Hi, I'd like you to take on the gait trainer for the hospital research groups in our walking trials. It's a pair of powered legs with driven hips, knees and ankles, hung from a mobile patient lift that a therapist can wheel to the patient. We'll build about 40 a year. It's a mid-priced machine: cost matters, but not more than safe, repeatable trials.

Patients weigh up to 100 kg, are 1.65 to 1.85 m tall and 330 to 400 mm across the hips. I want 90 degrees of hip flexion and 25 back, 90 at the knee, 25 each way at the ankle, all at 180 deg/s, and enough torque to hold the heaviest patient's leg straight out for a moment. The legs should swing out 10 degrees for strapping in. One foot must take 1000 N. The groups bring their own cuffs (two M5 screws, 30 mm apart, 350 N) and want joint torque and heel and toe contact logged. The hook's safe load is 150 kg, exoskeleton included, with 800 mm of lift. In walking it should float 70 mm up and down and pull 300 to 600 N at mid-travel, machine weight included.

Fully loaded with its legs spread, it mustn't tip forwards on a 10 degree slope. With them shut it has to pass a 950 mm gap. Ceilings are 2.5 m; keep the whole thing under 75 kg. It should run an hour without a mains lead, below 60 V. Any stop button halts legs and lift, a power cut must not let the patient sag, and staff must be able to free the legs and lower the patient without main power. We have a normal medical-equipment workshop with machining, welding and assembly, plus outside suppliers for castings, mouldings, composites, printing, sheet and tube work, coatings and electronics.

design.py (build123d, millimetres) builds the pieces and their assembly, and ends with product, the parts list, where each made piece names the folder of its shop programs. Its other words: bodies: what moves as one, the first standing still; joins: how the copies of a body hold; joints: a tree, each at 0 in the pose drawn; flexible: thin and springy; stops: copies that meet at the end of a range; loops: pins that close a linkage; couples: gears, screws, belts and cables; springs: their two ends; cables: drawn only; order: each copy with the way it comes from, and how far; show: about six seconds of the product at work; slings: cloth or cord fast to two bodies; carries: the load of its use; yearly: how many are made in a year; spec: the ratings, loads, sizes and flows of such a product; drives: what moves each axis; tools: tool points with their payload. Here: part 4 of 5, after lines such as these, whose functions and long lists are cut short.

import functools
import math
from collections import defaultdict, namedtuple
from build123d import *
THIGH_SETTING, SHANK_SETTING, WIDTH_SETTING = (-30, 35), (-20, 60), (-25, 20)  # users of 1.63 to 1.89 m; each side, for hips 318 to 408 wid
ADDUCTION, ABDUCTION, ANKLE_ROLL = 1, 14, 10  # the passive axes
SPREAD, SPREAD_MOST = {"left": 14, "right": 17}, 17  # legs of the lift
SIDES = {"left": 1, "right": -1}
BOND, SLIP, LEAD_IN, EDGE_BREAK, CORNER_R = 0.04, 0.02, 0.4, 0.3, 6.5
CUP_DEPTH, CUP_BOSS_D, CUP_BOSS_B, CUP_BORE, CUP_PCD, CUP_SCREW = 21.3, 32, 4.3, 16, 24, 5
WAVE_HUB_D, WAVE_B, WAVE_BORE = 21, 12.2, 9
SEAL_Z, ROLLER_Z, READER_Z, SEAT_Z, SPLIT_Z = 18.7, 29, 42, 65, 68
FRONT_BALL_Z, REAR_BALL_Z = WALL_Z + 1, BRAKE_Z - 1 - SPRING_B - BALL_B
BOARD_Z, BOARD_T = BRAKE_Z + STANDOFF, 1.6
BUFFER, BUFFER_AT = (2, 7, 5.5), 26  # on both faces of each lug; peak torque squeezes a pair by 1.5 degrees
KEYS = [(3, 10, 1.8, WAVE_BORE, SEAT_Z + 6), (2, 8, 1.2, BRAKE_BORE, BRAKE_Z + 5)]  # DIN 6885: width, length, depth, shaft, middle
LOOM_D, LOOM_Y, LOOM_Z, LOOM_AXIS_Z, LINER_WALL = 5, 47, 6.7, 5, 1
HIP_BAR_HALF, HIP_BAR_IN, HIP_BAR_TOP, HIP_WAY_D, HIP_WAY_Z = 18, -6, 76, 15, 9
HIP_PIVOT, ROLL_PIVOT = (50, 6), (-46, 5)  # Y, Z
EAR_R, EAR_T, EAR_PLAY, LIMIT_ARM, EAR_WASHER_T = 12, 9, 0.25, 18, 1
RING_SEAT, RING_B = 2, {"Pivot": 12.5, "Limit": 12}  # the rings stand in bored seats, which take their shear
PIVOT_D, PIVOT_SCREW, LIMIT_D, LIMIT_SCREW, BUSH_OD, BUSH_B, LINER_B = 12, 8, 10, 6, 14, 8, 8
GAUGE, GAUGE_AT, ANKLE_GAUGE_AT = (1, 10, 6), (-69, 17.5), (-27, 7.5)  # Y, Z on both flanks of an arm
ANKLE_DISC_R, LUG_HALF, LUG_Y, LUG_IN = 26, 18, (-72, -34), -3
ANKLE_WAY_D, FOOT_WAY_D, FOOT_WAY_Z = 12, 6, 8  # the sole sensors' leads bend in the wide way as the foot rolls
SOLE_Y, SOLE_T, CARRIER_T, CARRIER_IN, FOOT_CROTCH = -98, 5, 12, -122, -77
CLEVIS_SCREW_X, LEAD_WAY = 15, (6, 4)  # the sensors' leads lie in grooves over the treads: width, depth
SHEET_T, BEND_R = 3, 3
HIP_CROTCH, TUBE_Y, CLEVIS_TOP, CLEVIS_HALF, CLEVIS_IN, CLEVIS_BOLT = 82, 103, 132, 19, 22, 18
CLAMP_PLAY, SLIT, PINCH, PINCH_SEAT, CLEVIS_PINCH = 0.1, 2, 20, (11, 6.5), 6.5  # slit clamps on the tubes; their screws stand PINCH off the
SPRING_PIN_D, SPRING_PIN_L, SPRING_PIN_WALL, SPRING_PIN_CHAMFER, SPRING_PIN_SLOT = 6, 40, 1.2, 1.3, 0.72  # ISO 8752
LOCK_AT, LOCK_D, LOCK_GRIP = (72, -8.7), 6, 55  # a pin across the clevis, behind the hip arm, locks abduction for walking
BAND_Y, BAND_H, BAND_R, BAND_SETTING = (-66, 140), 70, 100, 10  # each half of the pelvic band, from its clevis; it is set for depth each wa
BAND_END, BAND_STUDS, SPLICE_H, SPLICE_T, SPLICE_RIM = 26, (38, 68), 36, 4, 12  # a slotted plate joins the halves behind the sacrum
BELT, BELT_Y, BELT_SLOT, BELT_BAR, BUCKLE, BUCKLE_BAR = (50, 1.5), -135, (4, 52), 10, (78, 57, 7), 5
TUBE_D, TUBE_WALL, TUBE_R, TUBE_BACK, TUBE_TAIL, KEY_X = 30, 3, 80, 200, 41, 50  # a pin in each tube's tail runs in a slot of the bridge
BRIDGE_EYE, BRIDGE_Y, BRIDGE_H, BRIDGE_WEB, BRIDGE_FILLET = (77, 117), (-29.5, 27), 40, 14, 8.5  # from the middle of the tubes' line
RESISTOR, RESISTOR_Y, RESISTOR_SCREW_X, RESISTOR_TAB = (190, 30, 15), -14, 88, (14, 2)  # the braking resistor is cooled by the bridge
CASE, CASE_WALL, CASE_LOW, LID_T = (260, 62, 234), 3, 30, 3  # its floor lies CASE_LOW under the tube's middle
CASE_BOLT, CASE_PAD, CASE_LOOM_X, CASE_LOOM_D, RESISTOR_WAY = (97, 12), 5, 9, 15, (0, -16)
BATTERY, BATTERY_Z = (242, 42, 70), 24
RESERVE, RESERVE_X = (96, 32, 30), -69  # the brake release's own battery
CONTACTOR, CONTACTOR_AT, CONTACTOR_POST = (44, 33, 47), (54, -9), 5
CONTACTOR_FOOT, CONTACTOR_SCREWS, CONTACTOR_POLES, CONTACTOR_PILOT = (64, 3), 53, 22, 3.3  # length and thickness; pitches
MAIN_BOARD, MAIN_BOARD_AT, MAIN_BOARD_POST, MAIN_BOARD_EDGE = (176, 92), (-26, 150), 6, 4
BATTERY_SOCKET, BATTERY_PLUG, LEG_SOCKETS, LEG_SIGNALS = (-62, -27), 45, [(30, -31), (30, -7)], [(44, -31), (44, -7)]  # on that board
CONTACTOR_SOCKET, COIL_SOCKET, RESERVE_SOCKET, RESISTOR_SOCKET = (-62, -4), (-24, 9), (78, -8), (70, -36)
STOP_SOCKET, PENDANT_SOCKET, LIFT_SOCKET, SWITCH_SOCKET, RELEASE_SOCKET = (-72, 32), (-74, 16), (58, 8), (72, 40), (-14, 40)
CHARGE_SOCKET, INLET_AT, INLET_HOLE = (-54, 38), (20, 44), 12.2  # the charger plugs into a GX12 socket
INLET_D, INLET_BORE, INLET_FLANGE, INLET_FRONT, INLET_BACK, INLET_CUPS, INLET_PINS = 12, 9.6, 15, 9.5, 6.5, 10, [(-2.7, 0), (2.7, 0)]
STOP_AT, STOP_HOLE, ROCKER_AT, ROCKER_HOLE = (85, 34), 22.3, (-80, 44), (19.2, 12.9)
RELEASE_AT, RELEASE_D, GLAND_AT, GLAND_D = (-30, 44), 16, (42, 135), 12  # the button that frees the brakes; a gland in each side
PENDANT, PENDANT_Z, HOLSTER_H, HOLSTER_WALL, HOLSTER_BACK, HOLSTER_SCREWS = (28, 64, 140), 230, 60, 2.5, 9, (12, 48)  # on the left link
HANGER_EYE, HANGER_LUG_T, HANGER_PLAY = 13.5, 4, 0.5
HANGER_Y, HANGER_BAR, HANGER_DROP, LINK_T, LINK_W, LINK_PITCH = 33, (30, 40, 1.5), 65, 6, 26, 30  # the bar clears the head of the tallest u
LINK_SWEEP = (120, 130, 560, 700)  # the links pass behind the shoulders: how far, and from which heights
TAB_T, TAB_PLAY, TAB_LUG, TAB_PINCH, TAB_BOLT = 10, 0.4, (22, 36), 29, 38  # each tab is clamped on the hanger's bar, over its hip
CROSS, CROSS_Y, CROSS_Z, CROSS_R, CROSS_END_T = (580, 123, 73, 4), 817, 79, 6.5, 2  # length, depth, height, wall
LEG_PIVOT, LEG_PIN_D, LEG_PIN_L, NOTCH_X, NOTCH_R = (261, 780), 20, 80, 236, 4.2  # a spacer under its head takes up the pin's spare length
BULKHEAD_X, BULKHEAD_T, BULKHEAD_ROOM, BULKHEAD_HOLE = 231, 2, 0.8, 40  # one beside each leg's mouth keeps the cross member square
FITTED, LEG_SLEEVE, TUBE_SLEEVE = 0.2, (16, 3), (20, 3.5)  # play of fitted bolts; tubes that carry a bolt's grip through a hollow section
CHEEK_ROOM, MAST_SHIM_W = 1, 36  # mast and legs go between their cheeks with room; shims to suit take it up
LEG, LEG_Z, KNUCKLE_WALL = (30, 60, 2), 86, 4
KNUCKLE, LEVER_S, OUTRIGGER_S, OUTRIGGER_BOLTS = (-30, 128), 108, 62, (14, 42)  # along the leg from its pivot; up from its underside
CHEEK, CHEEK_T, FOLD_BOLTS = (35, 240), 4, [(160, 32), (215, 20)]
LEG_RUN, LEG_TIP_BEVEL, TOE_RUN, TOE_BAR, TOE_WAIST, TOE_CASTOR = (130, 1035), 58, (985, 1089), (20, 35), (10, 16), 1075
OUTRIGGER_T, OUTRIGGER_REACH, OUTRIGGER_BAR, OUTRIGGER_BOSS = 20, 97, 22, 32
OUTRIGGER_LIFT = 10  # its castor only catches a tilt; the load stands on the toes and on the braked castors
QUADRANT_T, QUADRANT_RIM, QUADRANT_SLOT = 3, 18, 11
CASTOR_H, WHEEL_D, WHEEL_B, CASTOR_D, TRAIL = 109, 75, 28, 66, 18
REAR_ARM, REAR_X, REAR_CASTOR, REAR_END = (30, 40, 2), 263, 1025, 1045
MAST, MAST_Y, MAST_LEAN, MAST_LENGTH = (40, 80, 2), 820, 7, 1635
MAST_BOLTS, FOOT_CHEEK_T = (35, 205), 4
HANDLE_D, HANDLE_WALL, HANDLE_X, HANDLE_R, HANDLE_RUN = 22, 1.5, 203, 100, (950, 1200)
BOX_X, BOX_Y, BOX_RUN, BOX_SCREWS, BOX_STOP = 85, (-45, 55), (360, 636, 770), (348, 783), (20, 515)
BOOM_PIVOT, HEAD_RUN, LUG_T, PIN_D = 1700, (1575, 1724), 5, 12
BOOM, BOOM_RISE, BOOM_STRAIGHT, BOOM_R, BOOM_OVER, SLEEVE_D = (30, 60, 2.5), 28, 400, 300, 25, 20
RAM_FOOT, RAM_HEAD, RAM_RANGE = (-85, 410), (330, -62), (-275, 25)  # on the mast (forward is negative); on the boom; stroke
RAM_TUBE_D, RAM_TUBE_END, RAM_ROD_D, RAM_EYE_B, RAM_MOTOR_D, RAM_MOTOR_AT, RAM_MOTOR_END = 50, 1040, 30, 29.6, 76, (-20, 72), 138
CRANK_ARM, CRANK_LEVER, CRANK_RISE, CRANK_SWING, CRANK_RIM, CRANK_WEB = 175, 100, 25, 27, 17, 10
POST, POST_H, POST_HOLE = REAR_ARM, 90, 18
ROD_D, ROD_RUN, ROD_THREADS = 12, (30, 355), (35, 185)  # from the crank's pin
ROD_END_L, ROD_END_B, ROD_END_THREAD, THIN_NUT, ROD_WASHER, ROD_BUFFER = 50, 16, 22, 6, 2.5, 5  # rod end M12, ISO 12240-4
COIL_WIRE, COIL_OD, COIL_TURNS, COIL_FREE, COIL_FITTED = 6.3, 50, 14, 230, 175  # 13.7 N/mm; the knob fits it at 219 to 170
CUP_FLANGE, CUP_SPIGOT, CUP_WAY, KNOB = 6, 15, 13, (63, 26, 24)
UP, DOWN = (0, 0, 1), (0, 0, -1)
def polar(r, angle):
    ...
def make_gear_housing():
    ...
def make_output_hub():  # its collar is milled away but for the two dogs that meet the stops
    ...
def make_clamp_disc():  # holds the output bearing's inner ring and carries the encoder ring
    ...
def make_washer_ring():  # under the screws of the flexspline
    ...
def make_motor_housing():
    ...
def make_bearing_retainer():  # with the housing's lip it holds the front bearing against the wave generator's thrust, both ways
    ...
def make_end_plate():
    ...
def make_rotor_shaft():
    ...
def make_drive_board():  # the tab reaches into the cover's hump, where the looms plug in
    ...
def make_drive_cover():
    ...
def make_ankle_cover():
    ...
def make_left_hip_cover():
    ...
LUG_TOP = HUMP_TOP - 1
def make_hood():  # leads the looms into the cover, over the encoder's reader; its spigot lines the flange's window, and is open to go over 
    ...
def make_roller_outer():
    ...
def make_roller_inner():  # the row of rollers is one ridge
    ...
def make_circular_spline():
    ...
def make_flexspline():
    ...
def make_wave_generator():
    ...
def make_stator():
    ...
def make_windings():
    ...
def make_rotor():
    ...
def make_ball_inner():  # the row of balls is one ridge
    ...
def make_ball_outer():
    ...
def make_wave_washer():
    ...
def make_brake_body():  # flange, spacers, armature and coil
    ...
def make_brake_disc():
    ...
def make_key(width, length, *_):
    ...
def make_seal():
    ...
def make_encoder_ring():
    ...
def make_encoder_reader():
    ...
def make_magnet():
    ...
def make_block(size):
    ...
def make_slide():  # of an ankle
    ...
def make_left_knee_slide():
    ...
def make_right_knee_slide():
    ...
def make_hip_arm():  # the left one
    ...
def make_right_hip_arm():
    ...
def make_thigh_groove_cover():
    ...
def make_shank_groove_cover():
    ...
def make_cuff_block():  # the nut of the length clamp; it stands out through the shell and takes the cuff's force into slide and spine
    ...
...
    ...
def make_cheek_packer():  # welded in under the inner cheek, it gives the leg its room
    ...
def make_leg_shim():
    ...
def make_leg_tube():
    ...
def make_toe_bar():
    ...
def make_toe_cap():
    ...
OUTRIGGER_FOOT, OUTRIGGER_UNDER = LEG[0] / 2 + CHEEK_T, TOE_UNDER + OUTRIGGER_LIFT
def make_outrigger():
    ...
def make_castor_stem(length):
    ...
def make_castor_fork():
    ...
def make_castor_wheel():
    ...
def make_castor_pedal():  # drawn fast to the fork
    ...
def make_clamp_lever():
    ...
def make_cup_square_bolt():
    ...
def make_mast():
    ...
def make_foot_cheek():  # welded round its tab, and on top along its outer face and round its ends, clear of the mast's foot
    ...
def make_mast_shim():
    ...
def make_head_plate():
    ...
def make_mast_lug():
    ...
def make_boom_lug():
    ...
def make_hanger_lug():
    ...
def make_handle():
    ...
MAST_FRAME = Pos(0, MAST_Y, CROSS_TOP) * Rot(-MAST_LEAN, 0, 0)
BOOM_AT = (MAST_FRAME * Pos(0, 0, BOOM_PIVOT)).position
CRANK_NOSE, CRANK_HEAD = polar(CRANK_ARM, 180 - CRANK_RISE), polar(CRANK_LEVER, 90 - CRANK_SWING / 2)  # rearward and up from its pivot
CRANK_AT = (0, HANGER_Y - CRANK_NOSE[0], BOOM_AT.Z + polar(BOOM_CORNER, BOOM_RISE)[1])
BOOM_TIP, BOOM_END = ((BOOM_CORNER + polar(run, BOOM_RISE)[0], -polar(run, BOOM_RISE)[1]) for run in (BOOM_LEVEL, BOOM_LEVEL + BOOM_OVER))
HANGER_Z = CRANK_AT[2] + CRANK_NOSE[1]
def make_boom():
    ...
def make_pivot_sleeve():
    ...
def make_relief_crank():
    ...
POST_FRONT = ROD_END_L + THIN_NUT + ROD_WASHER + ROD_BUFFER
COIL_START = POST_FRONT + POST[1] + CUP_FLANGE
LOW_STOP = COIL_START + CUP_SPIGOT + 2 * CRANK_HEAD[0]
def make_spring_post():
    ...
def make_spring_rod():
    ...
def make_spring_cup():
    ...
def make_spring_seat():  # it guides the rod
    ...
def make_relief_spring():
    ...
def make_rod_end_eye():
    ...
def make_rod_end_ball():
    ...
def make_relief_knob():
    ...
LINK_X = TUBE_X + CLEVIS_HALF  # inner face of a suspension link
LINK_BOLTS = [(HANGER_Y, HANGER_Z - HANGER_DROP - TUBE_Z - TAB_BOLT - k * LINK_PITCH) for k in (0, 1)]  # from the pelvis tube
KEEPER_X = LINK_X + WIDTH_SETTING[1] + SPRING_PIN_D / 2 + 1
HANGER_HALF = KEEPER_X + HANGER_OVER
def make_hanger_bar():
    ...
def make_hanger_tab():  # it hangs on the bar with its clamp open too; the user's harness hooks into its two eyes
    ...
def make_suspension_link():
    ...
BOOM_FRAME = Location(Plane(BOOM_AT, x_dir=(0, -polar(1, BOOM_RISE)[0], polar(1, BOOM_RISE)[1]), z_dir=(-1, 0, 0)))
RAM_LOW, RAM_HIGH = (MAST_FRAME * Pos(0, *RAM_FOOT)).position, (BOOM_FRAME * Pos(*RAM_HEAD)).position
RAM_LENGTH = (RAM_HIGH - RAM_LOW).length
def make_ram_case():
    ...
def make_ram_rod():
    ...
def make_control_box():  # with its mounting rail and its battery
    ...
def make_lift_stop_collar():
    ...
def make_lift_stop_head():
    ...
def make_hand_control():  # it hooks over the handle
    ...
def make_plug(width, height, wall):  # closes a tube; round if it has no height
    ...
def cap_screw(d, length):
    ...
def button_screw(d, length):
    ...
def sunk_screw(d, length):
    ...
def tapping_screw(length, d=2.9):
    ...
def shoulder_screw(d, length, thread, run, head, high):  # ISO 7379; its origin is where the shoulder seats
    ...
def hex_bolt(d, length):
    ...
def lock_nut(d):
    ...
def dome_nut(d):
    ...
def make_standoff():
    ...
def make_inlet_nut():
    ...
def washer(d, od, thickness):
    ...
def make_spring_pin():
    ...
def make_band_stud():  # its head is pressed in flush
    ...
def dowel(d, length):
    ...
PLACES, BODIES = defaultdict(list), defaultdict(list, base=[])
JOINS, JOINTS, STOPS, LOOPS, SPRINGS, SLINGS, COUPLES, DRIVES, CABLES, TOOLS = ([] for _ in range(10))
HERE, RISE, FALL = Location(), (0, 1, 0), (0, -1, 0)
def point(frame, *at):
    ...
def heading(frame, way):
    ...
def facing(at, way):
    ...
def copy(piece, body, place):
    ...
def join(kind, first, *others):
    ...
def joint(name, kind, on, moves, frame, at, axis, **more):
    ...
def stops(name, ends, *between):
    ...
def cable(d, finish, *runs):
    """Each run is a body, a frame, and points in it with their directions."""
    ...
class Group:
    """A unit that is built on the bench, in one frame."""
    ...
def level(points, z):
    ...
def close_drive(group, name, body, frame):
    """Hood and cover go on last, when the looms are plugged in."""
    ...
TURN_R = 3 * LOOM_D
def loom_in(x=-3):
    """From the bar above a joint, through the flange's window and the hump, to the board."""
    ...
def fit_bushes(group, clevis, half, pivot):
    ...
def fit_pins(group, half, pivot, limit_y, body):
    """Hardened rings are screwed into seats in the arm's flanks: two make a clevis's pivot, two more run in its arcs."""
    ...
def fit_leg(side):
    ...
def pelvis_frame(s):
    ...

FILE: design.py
def fit_band(frame):
    """The band's halves and the links are screwed to the clevises; the heads of the band's screws lie under its cushions."""
    band, hoops, middle, back = Group("pelvic band", "left side"), {}, Pos(0, 0, BAND_Z), BAND_Y[1] + SHEET_T + SPLICE_T
    band.put("Band splice", middle * Location(Plane.XZ.offset(-back)))
    for side, s in SIDES.items():
        half = Group(f"{side} band", f"{side} side", middle * Rot(0, 90 - 90 * s, 0))
        hoops[side] = half.put("Pelvic band")
        join("press", hoops[side], *[half.put("Band stud", facing((x, BAND_Y[1], 0), REAR), FALL, 25) for x in BAND_STUDS])
        join("glue", hoops[side], half.put("Pelvic cushion", HERE, UP, 80))
        band.take(half, FALL, 30)
        for piece, y in (("Band washer", back), ("M6 nut", back + 1.6)):
            band.many(piece, [(s * x, y, BAND_Z) for x in BAND_STUDS], REAR, 20, half.body)
    frame.take(band, FALL, 220)
    for side, s in SIDES.items():
        frame.body = f"{side} side"
        frame.put("Suspension link", Location(Plane.YZ.offset(s * (LINK_X + LINK_T / 2) - LINK_T / 2)) * Pos(0, TUBE_Z, 0), (s, 0, 0), 20)
        for piece, x, way in (("Band washer", BAND_X, -s), ("Clevis bolt", BAND_X - 1.6, -s), ("Clevis bolt", LINK_X + LINK_T, s)):
            frame.many(piece, [(s * x, y, BAND_Z) for y in (CLEVIS_BOLT, -CLEVIS_BOLT)], (way, 0, 0), 40)
    buckle = frame.put("Belt buckle", Pos(0, BELT_Y, BAND_Z), FALL, 20, "left side")
    for side, s in SIDES.items():
        frame.body = f"{side} side"
        strap = frame.thread("Belt strap", middle * Rot(0, 90 - 90 * s, 0))
        for bar in (hoops[side], buckle):
            join("tie", bar, strap)
    SLINGS.append([strap, "right side", "left side"])


CASE_FRAME, BOARD_Y = Pos(0, TUBE_BACK + BRIDGE_Y[1], TUBE_Z), CASE_WALL + MAIN_BOARD_POST
BEHIND_BATTERY = CASE_WALL + BATTERY[1] + 8  # where the leads rise, between battery and lid


def into(socket, pin=0, plug=14):
    """The last stretch of a lead to a socket of the main board."""
    return [((MAIN_BOARD_AT[0] - socket[0] - pin, y, MAIN_BOARD_AT[1] + socket[1]), FALL) for y in (BOARD_Y + plug, BOARD_Y + BOARD_T)]


def out_of(socket, plug=14):
    return [(at, REAR) for at, _ in into(socket, plug=plug)[::-1]]


def through_gland(s):
    return [((s * (CASE[0] / 2 + x), *GLAND_AT), (s, 0, 0)) for x in (-10, 24)]


def fit_side(frame, side, bridge):
    """A tube with its clevis. It is set across in the bridge, and takes its leg, its half of the band, its link and its tab along."""
    s, name, ends = SIDES[side], f"{side} hip width", list(WIDTH_SETTING)
    half = Group(f"{side} side", f"{side} side", Pos(0, 0, TUBE_Z))
    pipe = half.put("Pelvis tube" if s > 0 else "Right pelvis tube")
    half.frame = pelvis_frame(s)
    clevis = half.put("Hip clevis", HERE, (-s, 0, 0), 70)
    join("press", pipe, half.put("Spring pin", Pos(0, TUBE_Y, CLEVIS_FACES[1] - 0.5), UP, 50))
    half.many("Pinch screw", level(CLEVIS_PINCHES, CLEVIS_FACES[0] + PINCH_SEAT[1]), DOWN, 45)
    join("clamp", clevis, pipe)
    frame.take(half, (s, 0, 0), 90)
    key, = frame.many("Spring pin", [(s * KEY_X, TUBE_D / 2, 0)], REAR, 60, half.body)
    join("press", pipe, key)
    joint(name, "slide", "pelvis", half.body, frame.frame, (s * CASE_BOLT[0], 0, 0), (s, 0, 0), range=ends, holds_by=[bridge, pipe])
    stops(name, ends, key, bridge)
    return pipe, clevis


def fit_power_leads():
    """Battery, contactor, reserve and braking resistor, each to its plug on the main board."""
    y, lid, top = BOARD_Y + BOARD_T + 5, BEHIND_BATTERY, BATTERY_Z + BATTERY[2]
    for s, colour in ((1, "red"), (-1, "black")):
        x, z = MAIN_BOARD_AT[0] - BATTERY_SOCKET[0], MAIN_BOARD_AT[1] + BATTERY_SOCKET[1] + 5.5 * s
        cable(4.5, f"{colour} silicone", ("pelvis", CASE_FRAME, ((x + BATTERY_PLUG + 22 + 5 * s, y, top), UP),
                                          ((x + BATTERY_PLUG, y, z), (-1, 0, 0)), ((x, y, z), (-1, 0, 0))))
        z, pole = MAIN_BOARD_AT[1] + CONTACTOR_SOCKET[1] + 5.5 * s, CONTACTOR_AT[0] + s * CONTACTOR_POLES / 2
        cable(4.5, "red silicone", ("pelvis", CASE_FRAME, ((x, y, z), (1, 0, 0)), ((x + BATTERY_PLUG, y, z), (1, 0, 0)),
                                    ((106 + 6 * s, 30, z - 22), (0, 1, -2)), ((106 + 6 * s, lid, top - 10), DOWN), ((106 + 6 * s, lid, 30 - 5 * s), DOWN),
                                    ((pole, CONTACTOR_Y + CONTACTOR[2] + 2, CONTACTOR_AT[1]), (-1, 0, s - 1))))
        x = CONTACTOR_AT[0] - 18 + s
        cable(1.6, f"{colour} silicone", ("pelvis", CASE_FRAME, ((x, 35, CONTACTOR_AT[1] + CONTACTOR[1] / 2), UP), ((x - 5, lid, BATTERY_Z + 5), UP),
                                          ((x - 15, lid, top), UP), *into(COIL_SOCKET, -s)))
    x = RESERVE_X - 25
    cable(3.2, "black plastic", ("pelvis", CASE_FRAME, ((x, CASE_WALL + RESERVE[1], -10), REAR), ((x - 8, lid, BATTERY_Z - 10), UP),
                                 ((x - 10, lid, top + 20), UP), *into(RESERVE_SOCKET)))
    x, z = RESISTOR_WAY
    cable(5, "white silicone", ("pelvis", CASE_FRAME, ((x, RESISTOR_Y + RESISTOR[1] / 2 - BRIDGE_Y[1], -BRIDGE_H / 2 - 5), REAR), ((x, -3, z - 1), REAR),
                                ((x, 25, z), REAR), ((-35, lid, BATTERY_Z), (-1, 0, 2)), ((-70, lid, top), (-1, 0, 2)), *into(RESISTOR_SOCKET, plug=20)))


def fit_pelvis():
    case = Group("back case", "pelvis", CASE_FRAME)
    shell = case.put("Back case")
    case.put("Stop button", Pos(*STOP_AT, CASE_TOP), UP, 20)
    case.slip("Stop contacts", Pos(*STOP_AT, CASE_TOP - CASE_WALL), (0, 0, -9), (0, 70, 0))
    for s in (1, -1):
        case.many("Case gland", [(s * CASE[0] / 2, *GLAND_AT)], (s, 0, 0), 15)
        case.slip("Gland nut", facing((s * (CASE[0] / 2 - CASE_WALL), *GLAND_AT), (-s, 0, 0)), (-s * 8, 0, 0), (0, 40, 0))
    case.put("Main board", Location(Plane((MAIN_BOARD_AT[0], BOARD_Y, MAIN_BOARD_AT[1]), x_dir=(-1, 0, 0), z_dir=REAR)), REAR, 70)
    case.many("Main board screw", [(x, BOARD_Y + BOARD_T, z) for x, z in MAIN_BOARD_POSTS], REAR, 70)
    case.put("Release button", Pos(*RELEASE_AT, CASE_TOP), UP, 40)
    case.slip("Release nut", facing((*RELEASE_AT, CASE_TOP - CASE_WALL), DOWN), (0, 0, -32), (0, 40, 0))
    inlet = case.unit(dict.fromkeys(("Inlet shell", "Inlet insert", "Inlet pins")), Pos(*INLET_AT, CASE_TOP - CASE_WALL), DOWN, 15)
    join("glue", *inlet[:2])  # its maker has crimped the insert in
    case.put("Inlet nut", Pos(*INLET_AT, CASE_TOP - 2), UP, 15)
    join("snap", shell, case.put("Power switch", Pos(*ROCKER_AT, CASE_TOP), UP, 25))
    case.put("Contactor", Location(Plane((CONTACTOR_AT[0], CONTACTOR_Y, CONTACTOR_AT[1]), x_dir=(1, 0, 0), z_dir=REAR)), REAR, 70)
    case.many("Contactor screw", [(x, CONTACTOR_Y + CONTACTOR_FOOT[1], z) for x, z in CONTACTOR_POSTS], REAR, 70)
    case.put("Reserve battery", Pos(RESERVE_X, CASE_WALL + RESERVE[1] / 2, CASE_FLOOR), REAR, 70)
    case.put("Battery", Pos(0, CASE_WALL + BATTERY[1] / 2, BATTERY_Z), REAR, 70)
    join("glue", shell, *case.many("Case liner", [(x, CASE_WALL - LINER_B, z) for x, z in CASE_WAYS], REAR, 70))
    frame = Group("pelvis", "pelvis", Pos(0, TUBE_BACK, TUBE_Z))
    bridge = frame.put("Pelvis bridge")
    halves = {side: fit_side(frame, side, bridge) for side in SIDES}
    frame.many("Pinch screw", level(BRIDGE_PINCHES, PINCH_SEAT[1] - BRIDGE_H / 2), DOWN, 45)
    frame.put("Braking resistor", Pos(0, RESISTOR_Y, -BRIDGE_H / 2), DOWN, 20)
    frame.many("Resistor screw", level(RESISTOR_SCREWS, -BRIDGE_H / 2 - RESISTOR_TAB[1]), DOWN, 30)
    frame.take(case, REAR, 30)
    frame.frame = CASE_FRAME
    for piece, y in (("Case washer", CASE_PAD), ("Case bolt", CASE_PAD + 1.6)):
        frame.many(piece, [(x, y, z) for x, z in CASE_BOLTS], REAR, 80)
    frame.frame = HERE
    fit_band(frame)

    fit_power_leads()
    for s, colour in ((1, "red"), (-1, "black")):
        for chain in (0, 1):
            cable(1.6, "yellow plastic", ("pelvis", CASE_FRAME, ((STOP_AT[0] - 15, STOP_AT[1] + 10 * s, CASE_TOP - 25 - 12 * chain), (-1, 0, 0)),
                                          *into(STOP_SOCKET, s + 4 * chain - 2)))
        cable(1.8, f"{colour} silicone",
              ("pelvis", CASE_FRAME, ((INLET_AT[0] + INLET_PINS[s > 0][0], INLET_AT[1], CASE_TOP - CASE_WALL - INLET_CUPS), DOWN),
               *into(CHARGE_SOCKET, 1.25 * s)))
        for (x, y), depth, socket in ((ROCKER_AT, 17, SWITCH_SOCKET), (RELEASE_AT, 33, RELEASE_SOCKET)):
            cable(1.6, "grey plastic", ("pelvis", CASE_FRAME, ((x - 3 * s, y, CASE_TOP - depth), DOWN), *into(socket, s)))
    for (side, s), socket, signals in zip(SIDES.items(), LEG_SOCKETS[::-1], LEG_SIGNALS[::-1]):
        (leg, at_hip), pelvis, (pipe, clevis), body = fit_leg(side), pelvis_frame(s), halves[side], f"{side} side"
        frame.body, frame.frame = body, HERE
        join("press", pipe, frame.many("Pelvis plug", [(s * TUBE_X, -HIP_REACH, TUBE_Z)], FALL, 15)[0])
        frame.frame = pelvis
        join("glue", clevis, *frame.many("Hip liner", [(0, HIP_CROTCH + LINER_B, HIP_PIVOT[1])], FALL, 55))
        fit_bushes(frame, clevis, HIP_BAR_HALF, HIP_PIVOT)
        frame.frame = at_hip
        frame.take(leg, FALL, 60)
        limit = fit_pins(frame, HIP_BAR_HALF, HIP_PIVOT, HIP_PIVOT[0] + LIMIT_ARM, f"{side} hip arm")
        close_drive(frame, f"{side} hip", f"{side} hip arm", at_hip)
        frame.frame, lock, draw = pelvis, (s * HIP_REACH, *LOCK_AT), LOCK_GRIP + 10
        frame.many("Abduction lock pin", [lock], (s, 0, 0), draw, f"{side} lock pin")
        joint(f"{side} abduction lock", "slide", body, f"{side} lock pin", pelvis, lock, (s, 0, 0), range=[0, draw], comes_out=True)
        ends = [0, ADDUCTION + ABDUCTION]
        joint(f"{side} hip abduction", "hinge", body, f"{side} hip arm", pelvis, (0, *HIP_PIVOT), (-1, 0, 0), range=ends,
              after={f"{side} abduction lock": draw})
        stops(f"{side} hip abduction", ends, limit, clevis)
        x, dip, plug = s * CASE_LOOM_X, TUBE_Z - 7, out_of(socket, 24)
        (px, _, pz), _ = plug[0]
        cable(2.4, "black plastic", ("pelvis", CASE_FRAME, *plug, *into(signals)))
        cable(LOOM_D, "black rubber",
              ("pelvis", CASE_FRAME, *plug, ((px + s * 8, BEHIND_BATTERY, pz - 20), (s, 0, -3)),
               ((x + 45, BEHIND_BATTERY, BATTERY_Z + 38), DOWN),  # a bight for the width setting
               ((x + 8, BEHIND_BATTERY, BATTERY_Z), (-1, 0, -1.5)), ((x, 30, 0), FALL), ((x, -5, 0), FALL)),
              (body, HERE, ((s * TUBE_TAIL, TUBE_BACK, dip), (s, 0, 0)),
               ((s * (TUBE_X - TUBE_R), TUBE_BACK, dip), (s, 0, 0)),
               ((s * (TUBE_X - TUBE_R + polar(TUBE_R, 45)[0]), TUBE_BACK - TUBE_R + polar(TUBE_R, 45)[0], dip), (s, -1, 0)),
               ((s * TUBE_X, TUBE_BACK - TUBE_R, dip), FALL),
               ((s * TUBE_X, TURN_R - 1, dip), FALL), ((s * TUBE_X, -2, dip - TURN_R - 1), DOWN)),
              (f"{side} hip arm", at_hip, ((-2 * s, HIP_BAR_TOP, LOOM_Z), FALL), *loom_in()))
    frame.body, frame.frame = "pelvis", CASE_FRAME
    frame.put("Back lid", HERE, REAR, 30)
    frame.many("Lid screw", [(x, LID_Y + LID_T, z) for x, z in LID_SCREWS], REAR, 20)

    frame.body, frame.frame = "left side", Pos(LINK_X + LINK_T, LINK_SWEEP[0], TUBE_Z + PENDANT_Z)
    holster = frame.put("Pendant holster", HERE, (1, 0, 0), 20)
    frame.many("Holster screw", [(-LINK_T, 0, z) for z in HOLSTER_SCREWS], (-1, 0, 0), 25)
    pendant = Group("pendant", frame.body, frame.frame * Pos(PENDANT_X, 0, 0))
    join("rests", pendant.put("Pendant"), holster)
    pendant.put("Pendant stop", Pos(0, 0, PENDANT[2]), UP, 15)
    frame.take(pendant, UP, HOLSTER_H + 25)
    cable(6, "light grey plastic", ("pelvis", CASE_FRAME, *out_of(PENDANT_SOCKET), ((75, GLAND_AT[0], GLAND_AT[1] + 3), (1, 0, 0)), *through_gland(1)),
          (pendant.body, pendant.frame, ((-25, 70, -170), (1, -2, -1)), ((0, 0, -110), UP), ((0, 0, -18), UP)))
    return frame


def fit_castor(group, place, braked=False):
    kind, name, axle = "Brake castor" if braked else "Castor", f"castor {len(PLACES['Castor stem'] + PLACES['Brake castor stem']) + 1}", (TRAIL, 0,
            WHEEL_D / 2)
    parts = [copy(f"{kind} stem", group.body, place), copy(f"{kind} fork", name, place),
             copy(f"{kind} wheel", f"{name} wheel", place * Pos(*axle) * Rot(90, 0, 0))]
    group.step(parts + ([copy("Brake castor pedal", name, place)] if braked else []), DOWN, 70)
    joint(name, "hinge", group.body, name, place, (0, 0, CASTOR_H - 15), UP)
    joint(f"{name} wheel", "hinge", name, f"{name} wheel", place, axle, REAR)


def fit_lift_leg(lift, side, cross, quadrant, swivels, lever):
    s, name, half = SIDES[side], f"{side} lift leg", LEG[0] / 2
    frame = Pos(s * LEG_PIVOT[0], LEG_PIVOT[1], LEG_Z) * Rot(0, 0, s * SPREAD[side] - 90)
    leg, tube = Group(name, name, frame), Group(f"{name} tube", name, frame)
    knuckle = leg.put("Knuckle")
    flank = lambda way, y, thickness: Location(Plane.XZ.offset(-way * (y + thickness / 2) - thickness / 2))
    sleeves = leg.many("Leg sleeve", [(x, -half, z) for x, z in KNUCKLE_BOLTS], REAR, 40)
    packer = leg.put("Cheek packer", flank(-s, half, CHEEK_ROOM), (0, -s, 0), 20)
    join("weld", knuckle, *sleeves, packer, leg.put("Leg cheek", flank(s, half, CHEEK_T), (0, s, 0), 20))
    join("weld", packer, leg.put("Leg cheek", flank(-s, half + CHEEK_ROOM, CHEEK_T), (0, -s, 0), 20))
    pipe = tube.put("Leg tube")
    join("weld", pipe, *tube.many("Leg sleeve", [(x, -half, z) for x, z in FOLD_BOLTS], REAR, 40),
         tube.put("Toe bar", Location(Plane.XZ.offset(-TOE_BAR[0] / 2)), (1, 0, 0), 130))
    join("glue", pipe, tube.put("Toe cap", HERE, UP, 45))
    leg.take(tube, UP, 80)
    leg.put("Leg shim", flank(-s, half, CHEEK_ROOM), UP, 70)
    leg.many("Fold bolt", [(x, -s * (OUTRIGGER_FOOT + CHEEK_ROOM), z) for x, z in FOLD_BOLTS], (0, -s, 0), 70)
    leg.many("M10 nut", [(x, s * OUTRIGGER_FOOT, z) for x, z in FOLD_BOLTS], (0, s, 0), 30)
    leg.put("Outrigger", Location(Plane((OUTRIGGER_S - s * OUTRIGGER_T / 2, 0, 0), x_dir=(0, s, 0), z_dir=(s, 0, 0))), (0, s, 0), 20)
    leg.many("Outrigger screw", [(x, -s * (OUTRIGGER_FOOT + CHEEK_ROOM), z) for x, z in KNUCKLE_BOLTS], (0, -s, 0), 70)
    for at, swivel in zip(((TOE_CASTOR, 0, -LEG_Z), (OUTRIGGER_S, s * OUTRIGGER_REACH, OUTRIGGER_LIFT - LEG_Z)), swivels):
        fit_castor(leg, Pos(*point(frame, *at)) * Rot(0, 0, swivel))
    leg.put("Thrust washer", Pos(0, 0, LEG[1]), UP, 10)
    lift.frame = frame
    lift.take(leg, (1, 0, 0), 70)
    lift.many("Pin spacer", [(0, 0, CROSS_Z - LEG_Z)], DOWN, 30)
    lift.many("Leg pin", [(0, 0, CROSS_TOP - LEG_Z)], DOWN, 110)
    lift.many("M16 washer", [(0, 0, CROSS_TOP - LEG_Z)], UP, 30)
    lift.many("Pivot dome nut", [(0, 0, CROSS_TOP - LEG_Z + 3)], UP, 30)
    bolt = lift.put("Leg clamp bolt", Pos(LEVER_S, 0, -QUADRANT_T) * Rot(180, 0, 0), DOWN, 100, name)
    lift.many("M10 washer", [(LEVER_S, 0, LEG[1])], UP, 30, name)
    lift.put("Clamp lever", Pos(LEVER_S, 0, LEG[1] + 2) * Rot(0, 0, lever), UP, 30, name)
    ends = [-SPREAD[side], SPREAD_MOST - SPREAD[side]]
    joint(f"{side} spread", "hinge", "base", name, frame, (0, 0, LEG[1] / 2), (0, 0, s), range=ends, holds_by=[bolt, quadrant])
    stops(f"{side} spread", ends, bolt, quadrant)
    lift.frame = HERE


def side_plates(group, piece, inner, thickness, place=HERE, way=None, travel=30):
    """A pair of plates, one each side of the middle."""
    return [group.put(piece, Location(Plane.YZ.offset(s * (inner + thickness / 2) - thickness / 2)) * place, way or (s, 0, 0), travel) for s in (1, -1)]


def fit_pin(group, piece, at, half, body):
    group.many(piece, [(-half, at[1], at[2])], (1, 0, 0), 90, body)
    group.many("M10 washer", [(-half, at[1], at[2])], (-1, 0, 0), 30, body)
    group.many("M10 nut", [(-half - 2, at[1], at[2])], (-1, 0, 0), 30, body)


def fit_relief(lift, post):
    """The crank on the boom's end, and the rod by which it draws the spring against the post."""
    half, head = MAST[0] / 2, (0, CRANK_AT[1] + CRANK_HEAD[0], CRANK_AT[2] + CRANK_HEAD[1])
    line = Location(Plane(head, x_dir=(1, 0, 0), z_dir=REAR))
    rod = Group("spring rod", "spring rod", line)
    rod.put("Spring rod")
    rod.put("Rod nut", Pos(0, 0, ROD_END_L), DOWN, 30)
    rod.unit({"Rod end eye": None, "Rod end ball": "crank"}, HERE, DOWN, 30)
    join("glue", rod.put("M12 washer", Pos(0, 0, ROD_END_L + THIN_NUT), UP, ROD_RUN[1]),
         upper := rod.put("Rod buffer", Pos(0, 0, POST_FRONT - ROD_BUFFER), UP, ROD_RUN[1]))
    lift.frame = line
    seat = lift.put("Spring seat", Pos(0, 0, COIL_START), UP, 30, "boom")
    lift.take(rod, DOWN, ROD_RUN[1])
    cup, lower = COIL_START + COIL_FITTED, lift.put("Rod buffer", Pos(0, 0, LOW_STOP), UP, 200, "spring rod")
    join("glue", lift.put("M12 washer", Pos(0, 0, LOW_STOP + ROD_BUFFER), UP, 200, "spring rod"), lower)
    lift.put("M12 nut", Pos(0, 0, LOW_STOP + ROD_BUFFER + ROD_WASHER), UP, 200, "spring rod")
    coil = lift.put("Relief spring", Pos(0, 0, COIL_START), UP, 260, "boom")
    lift.put("Spring cup", Pos(0, 0, cup) * Rot(180, 0, 0), UP, 90, "spring rod")
    lift.put("M12 washer", Pos(0, 0, cup + CUP_FLANGE), UP, 70, "spring rod")
    lift.put("Relief knob", Pos(0, 0, cup + CUP_FLANGE + ROD_WASHER), UP, 70, "spring rod")
    lift.frame, lift.body = HERE, "crank"
    for s in (1, -1):
        lift.many("Rod end spacer", [(s * ROD_END_B / 2, *head[1:])], (s, 0, 0), 20)
    side_plates(lift, "Relief crank", half, LUG_T, Pos(*CRANK_AT[1:]))
    lift.body = "base"
    for at in (CRANK_AT, head):
        fit_pin(lift, "Boom pin", at, half + LUG_T, "crank")
    joint("relief", "hinge", "boom", "crank", HERE, CRANK_AT, (1, 0, 0), range=[0, CRANK_SWING])
    joint("spring rod", "hinge", "crank", "spring rod", HERE, head, (1, 0, 0))
    stops("relief", [0], upper, post)
    stops("relief", [CRANK_SWING], lower, seat)
    LOOPS.append({"between": ["spring rod", "boom"], "type": "slot", "at": point(line, 0, 0, COIL_START), "axis": (1, 0, 0), "along": REAR})
    SPRINGS.append({"copy": coil, "from": ["boom", point(line, 0, 0, COIL_START)], "to": ["spring rod", point(line, 0, 0, cup)]})

def fit_lift():
    lift, half = Group("lift", "base"), MAST[0] / 2
    cross = lift.put("Cross member", Pos(0, CROSS_Y, CROSS_Z + CROSS[2] / 2))
    join("weld", cross, *side_plates(lift, "Bulkhead", BULKHEAD_X, BULKHEAD_T, Pos(CROSS_Y, CROSS_Z + (CROSS[2] - BULKHEAD_ROOM) / 2), travel=80))
    quadrants = {side: lift.put("Quadrant", Pos(s * LEG_PIVOT[0], LEG_PIVOT[1], LEG_Z - QUADRANT_T) * Rot(0, 0, s * SPREAD_MOST / 2 - 90), (s, 0, 0),
                                90) for side, s in SIDES.items()}
    join("weld", cross, *quadrants.values(), *side_plates(lift, "Cross end", CROSS[0] / 2, CROSS_END_T, Pos(CROSS_Y, CROSS_Z + CROSS[2] / 2)))
    arms = [lift.put("Rear arm", Pos(s * REAR_X, CROSS_BACK, CASTOR_H + REAR_ARM[1] / 2), REAR, 20) for s in (1, -1)]
    lift.frame = MAST_FRAME
    join("weld", cross, *arms, *side_plates(lift, "Foot cheek", half + CHEEK_ROOM / 2, FOOT_CHEEK_T, way=heading(MAST_FRAME.inverse(), UP),
                                            travel=90))
    lift.frame = HERE
    for s, arm in zip((1, -1), arms):
        join("weld", arm, lift.put("Tube sleeve", Pos(s * REAR_X, REAR_CASTOR, CASTOR_H), UP, 50))
        fit_castor(lift, Pos(s * REAR_X, REAR_CASTOR, 0) * Rot(0, 0, 185), braked=True)
        lift.many("M12 washer", [(s * REAR_X, REAR_CASTOR, CASTOR_H + REAR_ARM[1])], UP, 30)
        lift.many("Castor dome nut", [(s * REAR_X, REAR_CASTOR, CASTOR_H + REAR_ARM[1] + 2.5)], UP, 30)
        join("press", arm, lift.put("Arm plug", Location(Plane((s * REAR_X, REAR_END, CASTOR_H + REAR_ARM[1] / 2), x_dir=(1, 0, 0), z_dir=REAR)),
                                    REAR, 15))
    fit_lift_leg(lift, "left", cross, quadrants["left"], (-60, -80), 32)
    fit_lift_leg(lift, "right", cross, quadrants["right"], (-25, 20), 180)

    mast = Group("mast", "base", MAST_FRAME)
    post = mast.put("Mast")
    join("weld", post, *mast.many("Tube sleeve", [(-half, 0, z) for z in MAST_BOLTS], (1, 0, 0), 50), *side_plates(mast, "Head plate", half, LUG_T),
         *side_plates(mast, "Mast lug", half - LUG_T, LUG_T, way=FALL),
         *(handles := [mast.put("Handle", Rot(0, 0, 90 - 90 * s), (s, 0, 0), 20) for s in (1, -1)]))
    join("press", post, mast.put("Mast plug", Pos(0, 0, MAST_LENGTH), UP, 120))
    mast.put("Control box", HERE, (1, 0, 0), 30)
    mast.unit({"Lift stop collar": None, "Lift stop head": None}, facing((half + BOX_X, *BOX_STOP), (1, 0, 0)), (1, 0, 0), 20)
    mast.many("Box screw", [(half + 4, 0, z) for z in BOX_SCREWS], (1, 0, 0), 100)
    lift.frame = MAST_FRAME
    lift.take(mast, UP, 250)
    side_plates(lift, "Mast shim", half, CHEEK_ROOM / 2, way=REAR, travel=80)
    for piece, s, travel in (("Mast bolt", 1, 80), ("M12 nut", -1, 30)):
        lift.many(piece, [(s * (half + CHEEK_ROOM / 2 + FOOT_CHEEK_T), 0, z) for z in MAST_BOLTS], (s, 0, 0), travel)
    lift.frame, hook = HERE, Pos(*point(MAST_FRAME, 70, 0, HANDLE_RUN[1]))
    lift.steps.append({"put": [copy("Hand control", "base", hook)], "path": [[0, 0, 16], [0, 80, 0]]})
    join("rests", "Hand control-1", handles[0])

    boom = Group("boom", "boom", BOOM_FRAME)
    beam, sleeves = boom.put("Boom"), [boom.put("Pivot sleeve", Pos(*at), UP, 50) for at in ((0, 0), BOOM_TIP)]
    join("weld", beam, *sleeves, *[boom.put("Boom lug", Pos(0, 0, s * (BOOM[0] + LUG_T) / 2 - LUG_T / 2), (0, 0, s), 20) for s in (1, -1)])
    boom.frame = Pos(0, CRANK_AT[1] + CRANK_HEAD[0] + POST_FRONT + POST[1] / 2, CRANK_AT[2] + BOOM[1] / 2)
    join("weld", beam, spring_post := boom.put("Spring post", HERE, UP, 20))
    join("press", spring_post, boom.put("Arm plug", Pos(0, 0, POST_H), UP, 15))
    boom.frame = BOOM_FRAME
    for sleeve, at in zip(sleeves, ((0, 0), BOOM_TIP)):
        for s in (1, -1):
            join("press", sleeve, *boom.many("Pivot bush", [(*at, s * (half - BUSH_B - 1))], (0, 0, s), 15))
    tip = Pos(*BOOM_END) * Rot(0, 0, -BOOM_RISE)
    for end, way in ((tip, (1, 0, 0)), (Pos(-BOOM_OVER, 0), (-1, 0, 0))):
        join("press", beam, boom.put("Boom plug", end * Location(Plane((0, 0, 0), x_dir=UP, z_dir=way)), heading(end, way), 15))
    lift.take(boom, UP, 150)
    fit_pin(lift, "Boom pin", tuple(BOOM_AT), half + LUG_T, "base")
    ram = Location(Plane(RAM_LOW, x_dir=(1, 0, 0), z_dir=RAM_HIGH - RAM_LOW))
    case, rod = lift.step([copy("Actuator case", "actuator case", ram), copy("Actuator rod", "actuator rod", ram * Pos(0, 0, RAM_LENGTH))],
                          (0, -1, -0.3), 120)
    fit_pin(lift, "Actuator pin", tuple(RAM_LOW), half, "base")
    fit_pin(lift, "Actuator pin", tuple(RAM_HIGH), half, "boom")
    joint("boom", "hinge", "base", "boom", HERE, BOOM_AT, (-1, 0, 0))
    joint("actuator swing", "hinge", "base", "actuator case", HERE, RAM_LOW, (1, 0, 0))
    joint("lift", "slide", "actuator case", "actuator rod", ram, (0, 0, RAM_TUBE_END), UP, range=list(RAM_RANGE))
    DRIVES.append({"joint": "lift", "by": [case, rod], "rated": 8000, "peak": 8000, "speed": 8, "brake": True})
    LOOPS.append({"between": ["actuator rod", "boom"], "at": tuple(RAM_HIGH), "axis": (1, 0, 0)})
    fit_relief(lift, spring_post)

    hanger = Group("hanger", "pelvis", Pos(0, HANGER_Y, HANGER_Z))
    bar = hanger.put("Hanger bar", Pos(0, 0, -HANGER_DROP))
    join("weld", bar, *side_plates(hanger, "Hanger lug", half - HANGER_PLAY - HANGER_LUG_T, HANGER_LUG_T, way=UP))
    for side, s in SIDES.items():
        x = s * (LINK_X - TAB_T / 2)
        hanger.put("Hanger tab", Location(Plane.YZ.offset(x - TAB_T / 2)) * Pos(0, -HANGER_DROP), (s, 0, 0), 60, f"{side} side")
        hanger.many("Tab screw", [(x, TAB_LUG[0], TAB_PINCH - HANGER_DROP)], REAR, 50, f"{side} side")
        join("press", bar, *hanger.many("Spring pin", [(s * KEEPER_X, SPRING_PIN_L / 2, -HANGER_DROP)], REAR, 50),
             hanger.put("Hanger plug", Location(Plane((s * HANGER_HALF, 0, -HANGER_DROP), x_dir=REAR, z_dir=(s, 0, 0))), (s, 0, 0), 15))
    lift.take(hanger, DOWN, 70)
    fit_pin(lift, "Boom pin", (0, HANGER_Y, HANGER_Z), half + LUG_T, "crank")
    joint("hanger", "hinge", "crank", "pelvis", hanger.frame, (0, 0, 0), (1, 0, 0), slack=True)
    TOOLS.append({"on": bar, "at": (0, HANGER_Y, HANGER_Z - HANGER_DROP), "payload_kg": 100})
    lift.take(fit_pelvis(), FALL, 400)
    for side, s in SIDES.items():
        lift.many("Link bolt", [(s * (LINK_X + LINK_T), y, TUBE_Z + z) for y, z in LINK_BOLTS], (s, 0, 0), 40, f"{side} side")
        lift.many("M8 nut", [(s * (LINK_X - TAB_T), y, TUBE_Z + z) for y, z in LINK_BOLTS], (-s, 0, 0), 30, f"{side} side")

    plugs = BOX_RUN[0] - 22
    cable(7, "light grey plastic", ("base", MAST_FRAME, ((45, 20, plugs), DOWN), ((62, -30, plugs - 90), (0.5, -1, -0.3)), ((100, -80, plugs), UP)),
          ("actuator case", ram, ((RAM_MOTOR_END - 30, RAM_MOTOR_AT[0], RAM_MOTOR_AT[1] - RAM_MOTOR_D / 2), UP)))
    cable(5, "light grey plastic",
          ("base", MAST_FRAME, ((58, 36, plugs), DOWN), ((85, 40, plugs - 110), (1, 0, 0)), ((128, 60, plugs + 30), UP), ((135, 65, 620), UP),
           ((150, 60, 760), UP),
                                    ((120, 45, 900), (-0.2, -0.1, 1))), ("base", hook, ((0, 0, -160), UP)))
    cable(6, "light grey plastic",
          ("base", MAST_FRAME, ((70, 22, plugs), DOWN), ((95, 22, plugs - 45), (1, 0.3, 0.2)), ((170, 40, 400), (0.6, 0, 1)),
           ((135, 72, 440), (-0.3, 0, 1)), ((122, 72, 700), UP),
                                    ((128, 72, 820), (0.3, 0, 1)), ((150, 72, 810), DOWN), ((140, 75, 700), (-0.3, 0, -1)),
           ((100, BOX_Y[1] + 3, 660), (-1, -0.3, 0))))  # charging lead, wound up
    link, flank, rear = (-LINK_X - LINK_T / 2, LINK_SWEEP[0] + LINK_W / 2 + 3), BOOM[0] / 2 + 3, MAST[1] / 2 + 3
    cable(5, "light grey plastic",  # joins the stop circuits of legs and lift; it is tied to link, boom and mast
          ("pelvis", CASE_FRAME, *out_of(LIFT_SOCKET), *through_gland(-1)),
          ("right side", Pos(*link, TUBE_Z), ((0, 0, 300), UP), ((0, 0, 480), UP), ((60, 130, 520), (1, 2, 0))),
          ("boom", Pos(-flank, *CRANK_AT[1:]), ((0, 170, 0), REAR), ((0, 300, 0), REAR)),
          ("boom", BOOM_FRAME, ((BOOM_STRAIGHT, 22, flank), (-1, 0, 0)), ((130, 22, flank), (-1, 0, 0)), ((30, 22, half + 14), (-1, 0, 0))),
          ("base", MAST_FRAME, ((-12, rear + 25, BOOM_PIVOT - 40), DOWN), ((0, rear, HEAD_RUN[0]), DOWN), ((0, rear, plugs - 10), DOWN),
           ((22, rear, plugs - 45), (1, 0, 0)), ((43, 38, plugs), UP)))
    return lift.steps


ORDER = fit_lift()


def copies(piece, solid):
    return [place * solid for place in PLACES[piece]]


if __name__ == "__main__":
    assembly = Compound(children=[
        *copies("Gear housing", make_gear_housing()),  # Gear housing
        *copies("Ankle gear housing", make_gear_housing()),  # Ankle gear housing
        *copies("Output hub", make_output_hub()),  # Output hub
        *copies("Clamp disc", make_clamp_disc()),  # Clamp disc
        *copies("Washer ring", make_washer_ring()),  # Washer ring
        *copies("Motor housing", make_motor_housing()),  # Motor housing
        *copies("End plate", make_end_plate()),  # End plate
        *copies("Bearing retainer", make_bearing_retainer()),  # Bearing retainer
        *copies("Rotor shaft", make_rotor_shaft()),  # Rotor shaft
        *copies("Drive board", make_drive_board()),  # Drive board
        *copies("Drive cover", make_drive_cover()),  # Drive cover
        *copies("Ankle cover", make_ankle_cover()),  # Ankle cover
        *copies("Left hip cover", make_left_hip_cover()),  # Left hip cover
        *copies("Hood", make_hood()),  # Hood
        *copies("Ankle hood", make_hood()),  # Ankle hood
        *copies("Output bearing outer ring", make_roller_outer()),  # Output bearing outer ring
        *copies("Output bearing inner ring", make_roller_inner()),  # Output bearing inner ring
        *copies("Circular spline", make_circular_spline()),  # Circular spline
        *copies("Flexspline", make_flexspline()),  # Flexspline
        *copies("Wave generator", make_wave_generator()),  # Wave generator
        *copies("Motor stator", make_stator()),  # Motor stator
        *copies("Motor windings", make_windings()),  # Motor windings
        *copies("Motor rotor", make_rotor()),  # Motor rotor
        *copies("Rotor bearing inner ring", make_ball_inner()),  # Rotor bearing inner ring
        *copies("Rotor bearing outer ring", make_ball_outer()),  # Rotor bearing outer ring
        *copies("Bearing spring", make_wave_washer()),  # Bearing spring
        *copies("Brake body", make_brake_body()),  # Brake body
        *copies("Brake disc", make_brake_disc()),  # Brake disc
        *copies("Wave key", make_key(*KEYS[0])),  # Wave key
        *copies("Brake key", make_key(*KEYS[1])),  # Brake key
        *copies("Output seal", make_seal()),  # Output seal
        *copies("Encoder ring", make_encoder_ring()),  # Encoder ring
        *copies("Encoder reader", make_encoder_reader()),  # Encoder reader
        *copies("Encoder magnet", make_magnet()),  # Encoder magnet
        *copies("Torque gauge", make_block(GAUGE)),  # Torque gauge
        *copies("Standoff", make_standoff()),  # Standoff
        *copies("Flexspline screw", cap_screw(CUP_SCREW, 20)),  # Flexspline screw
        *copies("Spline screw", cap_screw(3, 12)),  # Spline screw
        *copies("Tie screw", cap_screw(3, 50)),  # Tie screw
        *copies("Shaft screw", cap_screw(3, 8)),  # Shaft screw
        *copies("Shaft washer", washer(3.2, 12, 1)),  # Shaft washer
        *copies("Brake screw", button_screw(3, 20)),  # Brake screw
        *copies("Board screw", button_screw(3, 6)),  # Board screw
        *copies("Hood screw", button_screw(3, 8)),  # Hood screw
        *copies("Cover screw", button_screw(3, 8)),  # Cover screw
        *copies("Flange screw", sunk_screw(3, 20)),  # Flange screw
        *copies("Arm screw", sunk_screw(4, 20)),  # Arm screw
        *copies("Retainer screw", sunk_screw(3, 8)),  # Retainer screw
        *copies("Wave shim", washer(WAVE_BORE + 0.05, 15, FRONT_BALL_Z - SEAT_Z - WAVE_B)),  # Wave shim
        *copies("Stop buffer", make_block(BUFFER)),  # Stop buffer
        *copies("Clocking pin", dowel(3, 10)),  # Clocking pin
        *copies("Drive pin", dowel(4, 16)),  # Drive pin
        *copies("Hip arm", make_hip_arm()),  # Hip arm
        *copies("Right hip arm", make_right_hip_arm()),  # Right hip arm
        *copies("Slide", make_slide()),  # Slide
        *copies("Left knee slide", make_left_knee_slide()),  # Left knee slide
        *copies("Right knee slide", make_right_knee_slide()),  # Right knee slide
        *copies("Thigh groove cover", make_thigh_groove_cover()),  # Thigh groove cover
        *copies("Shank groove cover", make_shank_groove_cover()),  # Shank groove cover
        *copies("Cuff block", make_cuff_block()),  # Cuff block
        *copies("Thigh spine", make_thigh_spine()),  # Thigh spine
        *copies("Shank spine", make_shank_spine()),  # Shank spine
        *copies("Thigh inner shell", make_thigh_inner_shell()),  # Thigh inner shell
        *copies("Thigh outer shell", make_thigh_outer_shell()),  # Thigh outer shell
        *copies("Shank inner shell", make_shank_inner_shell()),  # Shank inner shell
        *copies("Shank outer shell", make_shank_outer_shell()),  # Shank outer shell
        *copies("Clamp screw", cap_screw(6, 25)),  # Clamp screw
        *copies("Groove cover screw", button_screw(3, 6)),  # Groove cover screw
        *copies("Spine screw", tapping_screw(9.5)),  # Spine screw
        *copies("Shell screw", tapping_screw(13)),  # Shell screw
        *copies("Hip liner", liner(HIP_WAY_D, LINER_B)),  # Hip liner
        *copies("Hip arm liner", liner(HIP_WAY_D, HIP_BAR_TOP - LUG_TOP)),  # Hip arm liner
        *copies("Case liner", liner(CASE_LOOM_D, LINER_B)),  # Case liner
        *copies("Ankle liner", liner(ANKLE_WAY_D, LUG_Y[1] - LUG_Y[0])),  # Ankle liner
        *copies("Foot liner", liner(FOOT_WAY_D, FOOT_CROTCH - SOLE_UNDER + CARRIER_T - LEAD_WAY[1])),  # Foot liner
        *copies("Ankle arm", make_ankle_arm()),  # Ankle arm
        *copies("Foot clevis", make_foot_clevis()),  # Foot clevis
        *copies("Footplate", make_footplate()),  # Footplate
        *copies("Sole pad", make_sole_pad()),  # Sole pad
        *copies("Sole carrier", make_sole_carrier()),  # Sole carrier
        *copies("Right sole carrier", make_right_sole_carrier()),  # Right sole carrier
        *copies("Strap bracket", make_strap_bracket()),  # Strap bracket
        *copies("Heel upright", make_heel_upright()),  # Heel upright
        *copies("Toe tread", make_toe_tread()),  # Toe tread
        *copies("Heel tread", make_heel_tread()),  # Heel tread
        *copies("Mid tread", make_mid_tread()),  # Mid tread
        *copies("Toe rocker", make_toe_rocker()),  # Toe rocker
        *copies("Heel rocker", make_heel_rocker()),  # Heel rocker
        *copies("Sole sensor", make_sole_sensor()),  # Sole sensor
        *copies("Carrier screw", sunk_screw(4, 16)),  # Carrier screw
        *copies("Clevis screw", sunk_screw(8, 25)),  # Clevis screw
        *copies("Bracket screw", button_screw(4, 8)),  # Bracket screw
        *copies("Pivot screw", button_screw(PIVOT_SCREW, 20)),  # Pivot screw
        *copies("Limit screw", button_screw(LIMIT_SCREW, 20)),  # Limit screw
        *copies("Pivot ring", washer(PIVOT_SCREW + SLIP, PIVOT_D, RING_B["Pivot"])),  # Pivot ring
        *copies("Limit ring", washer(LIMIT_SCREW + SLIP, LIMIT_D, RING_B["Limit"])),  # Limit ring
        *copies("Pivot bush", washer(PIVOT_D + 0.05, BUSH_OD + 0.05, BUSH_B)),  # Pivot bush
        *copies("Pivot washer", washer(PIVOT_D + 0.2, 2 * EAR_R, EAR_WASHER_T)),  # Pivot washer
        *copies("Hip clevis", make_hip_clevis()),  # Hip clevis
        *copies("Abduction lock pin", make_lock_pin()),  # Abduction lock pin
        *copies("Pelvic band", make_pelvic_band()),  # Pelvic band
        *copies("Pelvic cushion", make_pelvic_cushion()),  # Pelvic cushion
        *copies("Band splice", make_band_splice()),  # Band splice
        *copies("Band stud", make_band_stud()),  # Band stud
        *copies("Band washer", washer(6.4, 12, 1.6)),  # Band washer
        *copies("Belt strap", make_belt_strap()),  # Belt strap
        *copies("Belt buckle", make_belt_buckle()),  # Belt buckle
        *copies("Pelvis tube", make_pelvis_tube()),  # Pelvis tube
        *copies("Right pelvis tube", make_right_pelvis_tube()),  # Right pelvis tube
        *copies("Pelvis bridge", make_pelvis_bridge()),  # Pelvis bridge
        *copies("Pinch screw", cap_screw(6, 30)),  # Pinch screw
        *copies("Spring pin", make_spring_pin()),  # Spring pin
        *copies("Braking resistor", make_braking_resistor()),  # Braking resistor
        *copies("Resistor screw", button_screw(4, 8)),  # Resistor screw
        *copies("Back case", make_back_case()),  # Back case
        *copies("Back lid", make_back_lid()),  # Back lid
        *copies("Main board", make_main_board()),  # Main board
        *copies("Battery", make_block(BATTERY)),  # Battery
        *copies("Reserve battery", make_block(RESERVE)),  # Reserve battery
        *copies("Contactor", make_contactor()),  # Contactor
        *copies("Contactor screw", tapping_screw(9.5, 4.2)),  # Contactor screw
        *copies("Stop button", make_stop_button()),  # Stop button
        *copies("Stop contacts", make_stop_contacts()),  # Stop contacts
        *copies("Inlet shell", make_inlet_shell()),  # Inlet shell
        *copies("Inlet insert", make_inlet_insert()),  # Inlet insert
        *copies("Inlet pins", make_inlet_pins()),  # Inlet pins
        *copies("Inlet nut", make_inlet_nut()),  # Inlet nut
        *copies("Power switch", make_rocker_switch()),  # Power switch
        *copies("Release button", make_release_button()),  # Release button
        *copies("Release nut", flat_nut(RELEASE_D, 18, 3)),  # Release nut
        *copies("Case gland", make_gland()),  # Case gland
        *copies("Gland nut", flat_nut(GLAND_D, 17, 4)),  # Gland nut
        *copies("Pendant", make_pendant()),  # Pendant
        *copies("Pendant stop", make_pendant_stop()),  # Pendant stop
        *copies("Pendant holster", make_pendant_holster()),  # Pendant holster
        *copies("Holster screw", tapping_screw(13)),  # Holster screw
        *copies("Pelvis plug", make_plug(TUBE_D, 0, TUBE_WALL)),  # Pelvis plug
        *copies("Main board screw", tapping_screw(6.5)),  # Main board screw
        *copies("Lid screw", tapping_screw(13)),  # Lid screw
        *copies("Case bolt", button_screw(6, 16)),  # Case bolt
        *copies("Case washer", washer(6.4, 12, 1.6)),  # Case washer
        *copies("Clevis bolt", button_screw(6, 16)),  # Clevis bolt
        *copies("Suspension link", make_suspension_link()),  # Suspension link
        *copies("Link bolt", hex_bolt(8, 30)),  # Link bolt
        *copies("Cross end", make_cross_end()),  # Cross end
        *copies("Bulkhead", make_bulkhead()),  # Bulkhead
        *copies("Quadrant", make_quadrant()),  # Quadrant
        *copies("Rear arm", make_rear_arm()),  # Rear arm
        *copies("Leg sleeve", make_leg_sleeve()),  # Leg sleeve
        *copies("Cheek packer", make_cheek_packer()),  # Cheek packer
        *copies("Tube sleeve", make_tube_sleeve()),  # Tube sleeve
        *copies("Toe bar", make_toe_bar()),  # Toe bar
        *copies("Outrigger", make_outrigger()),  # Outrigger
        *copies("Handle", make_handle()),  # Handle
        *copies("Head plate", make_head_plate()),  # Head plate
        *copies("Mast lug", make_mast_lug()),  # Mast lug
        *copies("Boom lug", make_boom_lug()),  # Boom lug
        *copies("Pivot sleeve", make_pivot_sleeve()),  # Pivot sleeve
        *copies("Hanger lug", make_hanger_lug()),  # Hanger lug
        *copies("Hanger tab", make_hanger_tab()),  # Hanger tab
        *copies("Tab screw", cap_screw(5, 40)),  # Tab screw
        *copies("Hanger plug", make_plug(*HANGER_BAR)),  # Hanger plug
        *copies("Relief crank", make_relief_crank()),  # Relief crank
        *copies("Spring post", make_spring_post()),  # Spring post
        *copies("Spring rod", make_spring_rod()),  # Spring rod
        *copies("Spring seat", make_spring_seat()),  # Spring seat
        *copies("Spring cup", make_spring_cup()),  # Spring cup
        *copies("Relief spring", make_relief_spring()),  # Relief spring
        *copies("Relief knob", make_relief_knob()),  # Relief knob
        *copies("Rod end eye", make_rod_end_eye()),  # Rod end eye
        *copies("Rod end ball", make_rod_end_ball()),  # Rod end ball
        *copies("Rod end spacer", washer(PIN_D + 0.2, 16, (MAST[0] - ROD_END_B) / 2)),  # Rod end spacer
        *copies("Rod nut", flat_nut(ROD_D, 18, THIN_NUT)),  # Rod nut
        *copies("Rod buffer", washer(ROD_D + 0.2, 24, ROD_BUFFER)),  # Rod buffer
        *copies("Cross member", make_cross_member()),  # Cross member
        *copies("Foot cheek", make_foot_cheek()),  # Foot cheek
        *copies("Leg cheek", make_leg_cheek()),  # Leg cheek
        *copies("Knuckle", make_knuckle()),  # Knuckle
        *copies("Leg tube", make_leg_tube()),  # Leg tube
        *copies("Mast", make_mast()),  # Mast
        *copies("Boom", make_boom()),  # Boom
        *copies("Hanger bar", make_hanger_bar()),  # Hanger bar
        *copies("Toe cap", make_toe_cap()),  # Toe cap
        *copies("Castor stem", make_castor_stem(15)),  # Castor stem
        *copies("Castor fork", make_castor_fork()),  # Castor fork
        *copies("Castor wheel", make_castor_wheel()),  # Castor wheel
        *copies("Brake castor stem", make_castor_stem(55)),  # Brake castor stem
        *copies("Brake castor fork", make_castor_fork()),  # Brake castor fork
        *copies("Brake castor wheel", make_castor_wheel()),  # Brake castor wheel
        *copies("Brake castor pedal", make_castor_pedal()),  # Brake castor pedal
        *copies("Clamp lever", make_clamp_lever()),  # Clamp lever
        *copies("Leg clamp bolt", make_cup_square_bolt()),  # Leg clamp bolt
        *copies("Thrust washer", washer(21, 36, 1.5)),  # Thrust washer
        *copies("Leg pin", shoulder_screw(LEG_PIN_D, LEG_PIN_L, 16, 22, 30, 14)),  # Leg pin
        *copies("Pin spacer", washer(LEG_PIN_D + FITTED, 30, LEG_PIN_L - CROSS[2])),  # Pin spacer
        *copies("Pivot dome nut", dome_nut(16)),  # Pivot dome nut
        *copies("Castor dome nut", dome_nut(12)),  # Castor dome nut
        *copies("Fold bolt", hex_bolt(10, 55)),  # Fold bolt
        *copies("Outrigger screw", cap_screw(10, 55)),  # Outrigger screw
        *copies("Mast bolt", hex_bolt(12, 65)),  # Mast bolt
        *copies("Mast shim", make_mast_shim()),  # Mast shim
        *copies("Leg shim", make_leg_shim()),  # Leg shim
        *copies("Box screw", tapping_screw(13, 4.8)),  # Box screw
        *copies("Boom pin", shoulder_screw(PIN_D, 50, 10, 16, 18, 9)),  # Boom pin
        *copies("Actuator pin", shoulder_screw(PIN_D, 40, 10, 16, 18, 9)),  # Actuator pin
        *copies("M6 nut", lock_nut(6)),  # M6 nut
        *copies("M8 nut", lock_nut(8)),  # M8 nut
        *copies("M10 nut", lock_nut(10)),  # M10 nut
        *copies("M12 nut", lock_nut(12)),  # M12 nut
        *copies("M10 washer", washer(10.5, 20, 2)),  # M10 washer
        *copies("M12 washer", washer(13, 24, 2.5)),  # M12 washer
        *copies("M16 washer", washer(17, 30, 3)),  # M16 washer
        *copies("Arm plug", make_plug(*REAR_ARM)),  # Arm plug
        *copies("Mast plug", make_plug(*MAST)),  # Mast plug
        *copies("Boom plug", make_plug(*BOOM)),  # Boom plug
        *copies("Actuator case", make_ram_case()),  # Actuator case
        *copies("Actuator rod", make_ram_rod()),  # Actuator rod
        *copies("Control box", make_control_box()),  # Control box
        *copies("Lift stop collar", make_lift_stop_collar()),  # Lift stop collar
        *copies("Lift stop head", make_lift_stop_head()),  # Lift stop head
        *copies("Hand control", make_hand_control()),  # Hand control
    ])

ROLLERS = "crossed roller bearing 40 x 65 x 10, split outer ring, 10.6 kN"
REDUCER = "strain wave reducer, high-torque cup component set 20, 100 to 1, 64 N m average, 107 N m peak"  # 16 M3 on 62, 8 M5 on 24
MOTOR = "frameless brushless motor kit, stator 70 x 10, 48 V 7.2 A, 0.75 N m, with thermistor"  # 3500 rpm; 2.1 N m peak
BRAKE = "slim spring-applied brake 1.3 N m, 48 V, 16 W to open and 1.4 W to hold, bore 8, 56 x 14.5, with flange"
STOP = "latching mushroom emergency stop for a 22 mm hole, two break contacts, 60 V 3 A"
INLET = "GX aviation connector, 12 mm panel socket, 2 pins, 125 V, 5 A"
CASTOR, BRAKE_CASTOR = "medical swivel castor 75, M12 x 15, 100 kg", "medical swivel castor 75, M12 x 55, brake, 75 kg"
RAM = "electric linear actuator for patient lifts 24 V 10 A, 8000 N, 8 mm/s, stroke 300, self-locking, end switches, manual emergency lowering"
CONTROL = "patient lift control box 24 V 10 A, with 2.9 Ah lead battery, charger, fuse and a socket for an outside stop circuit"
LIFT_STOP = "emergency stop switch of the lift's control box, 24 V 10 A, two break contacts, screw-in"
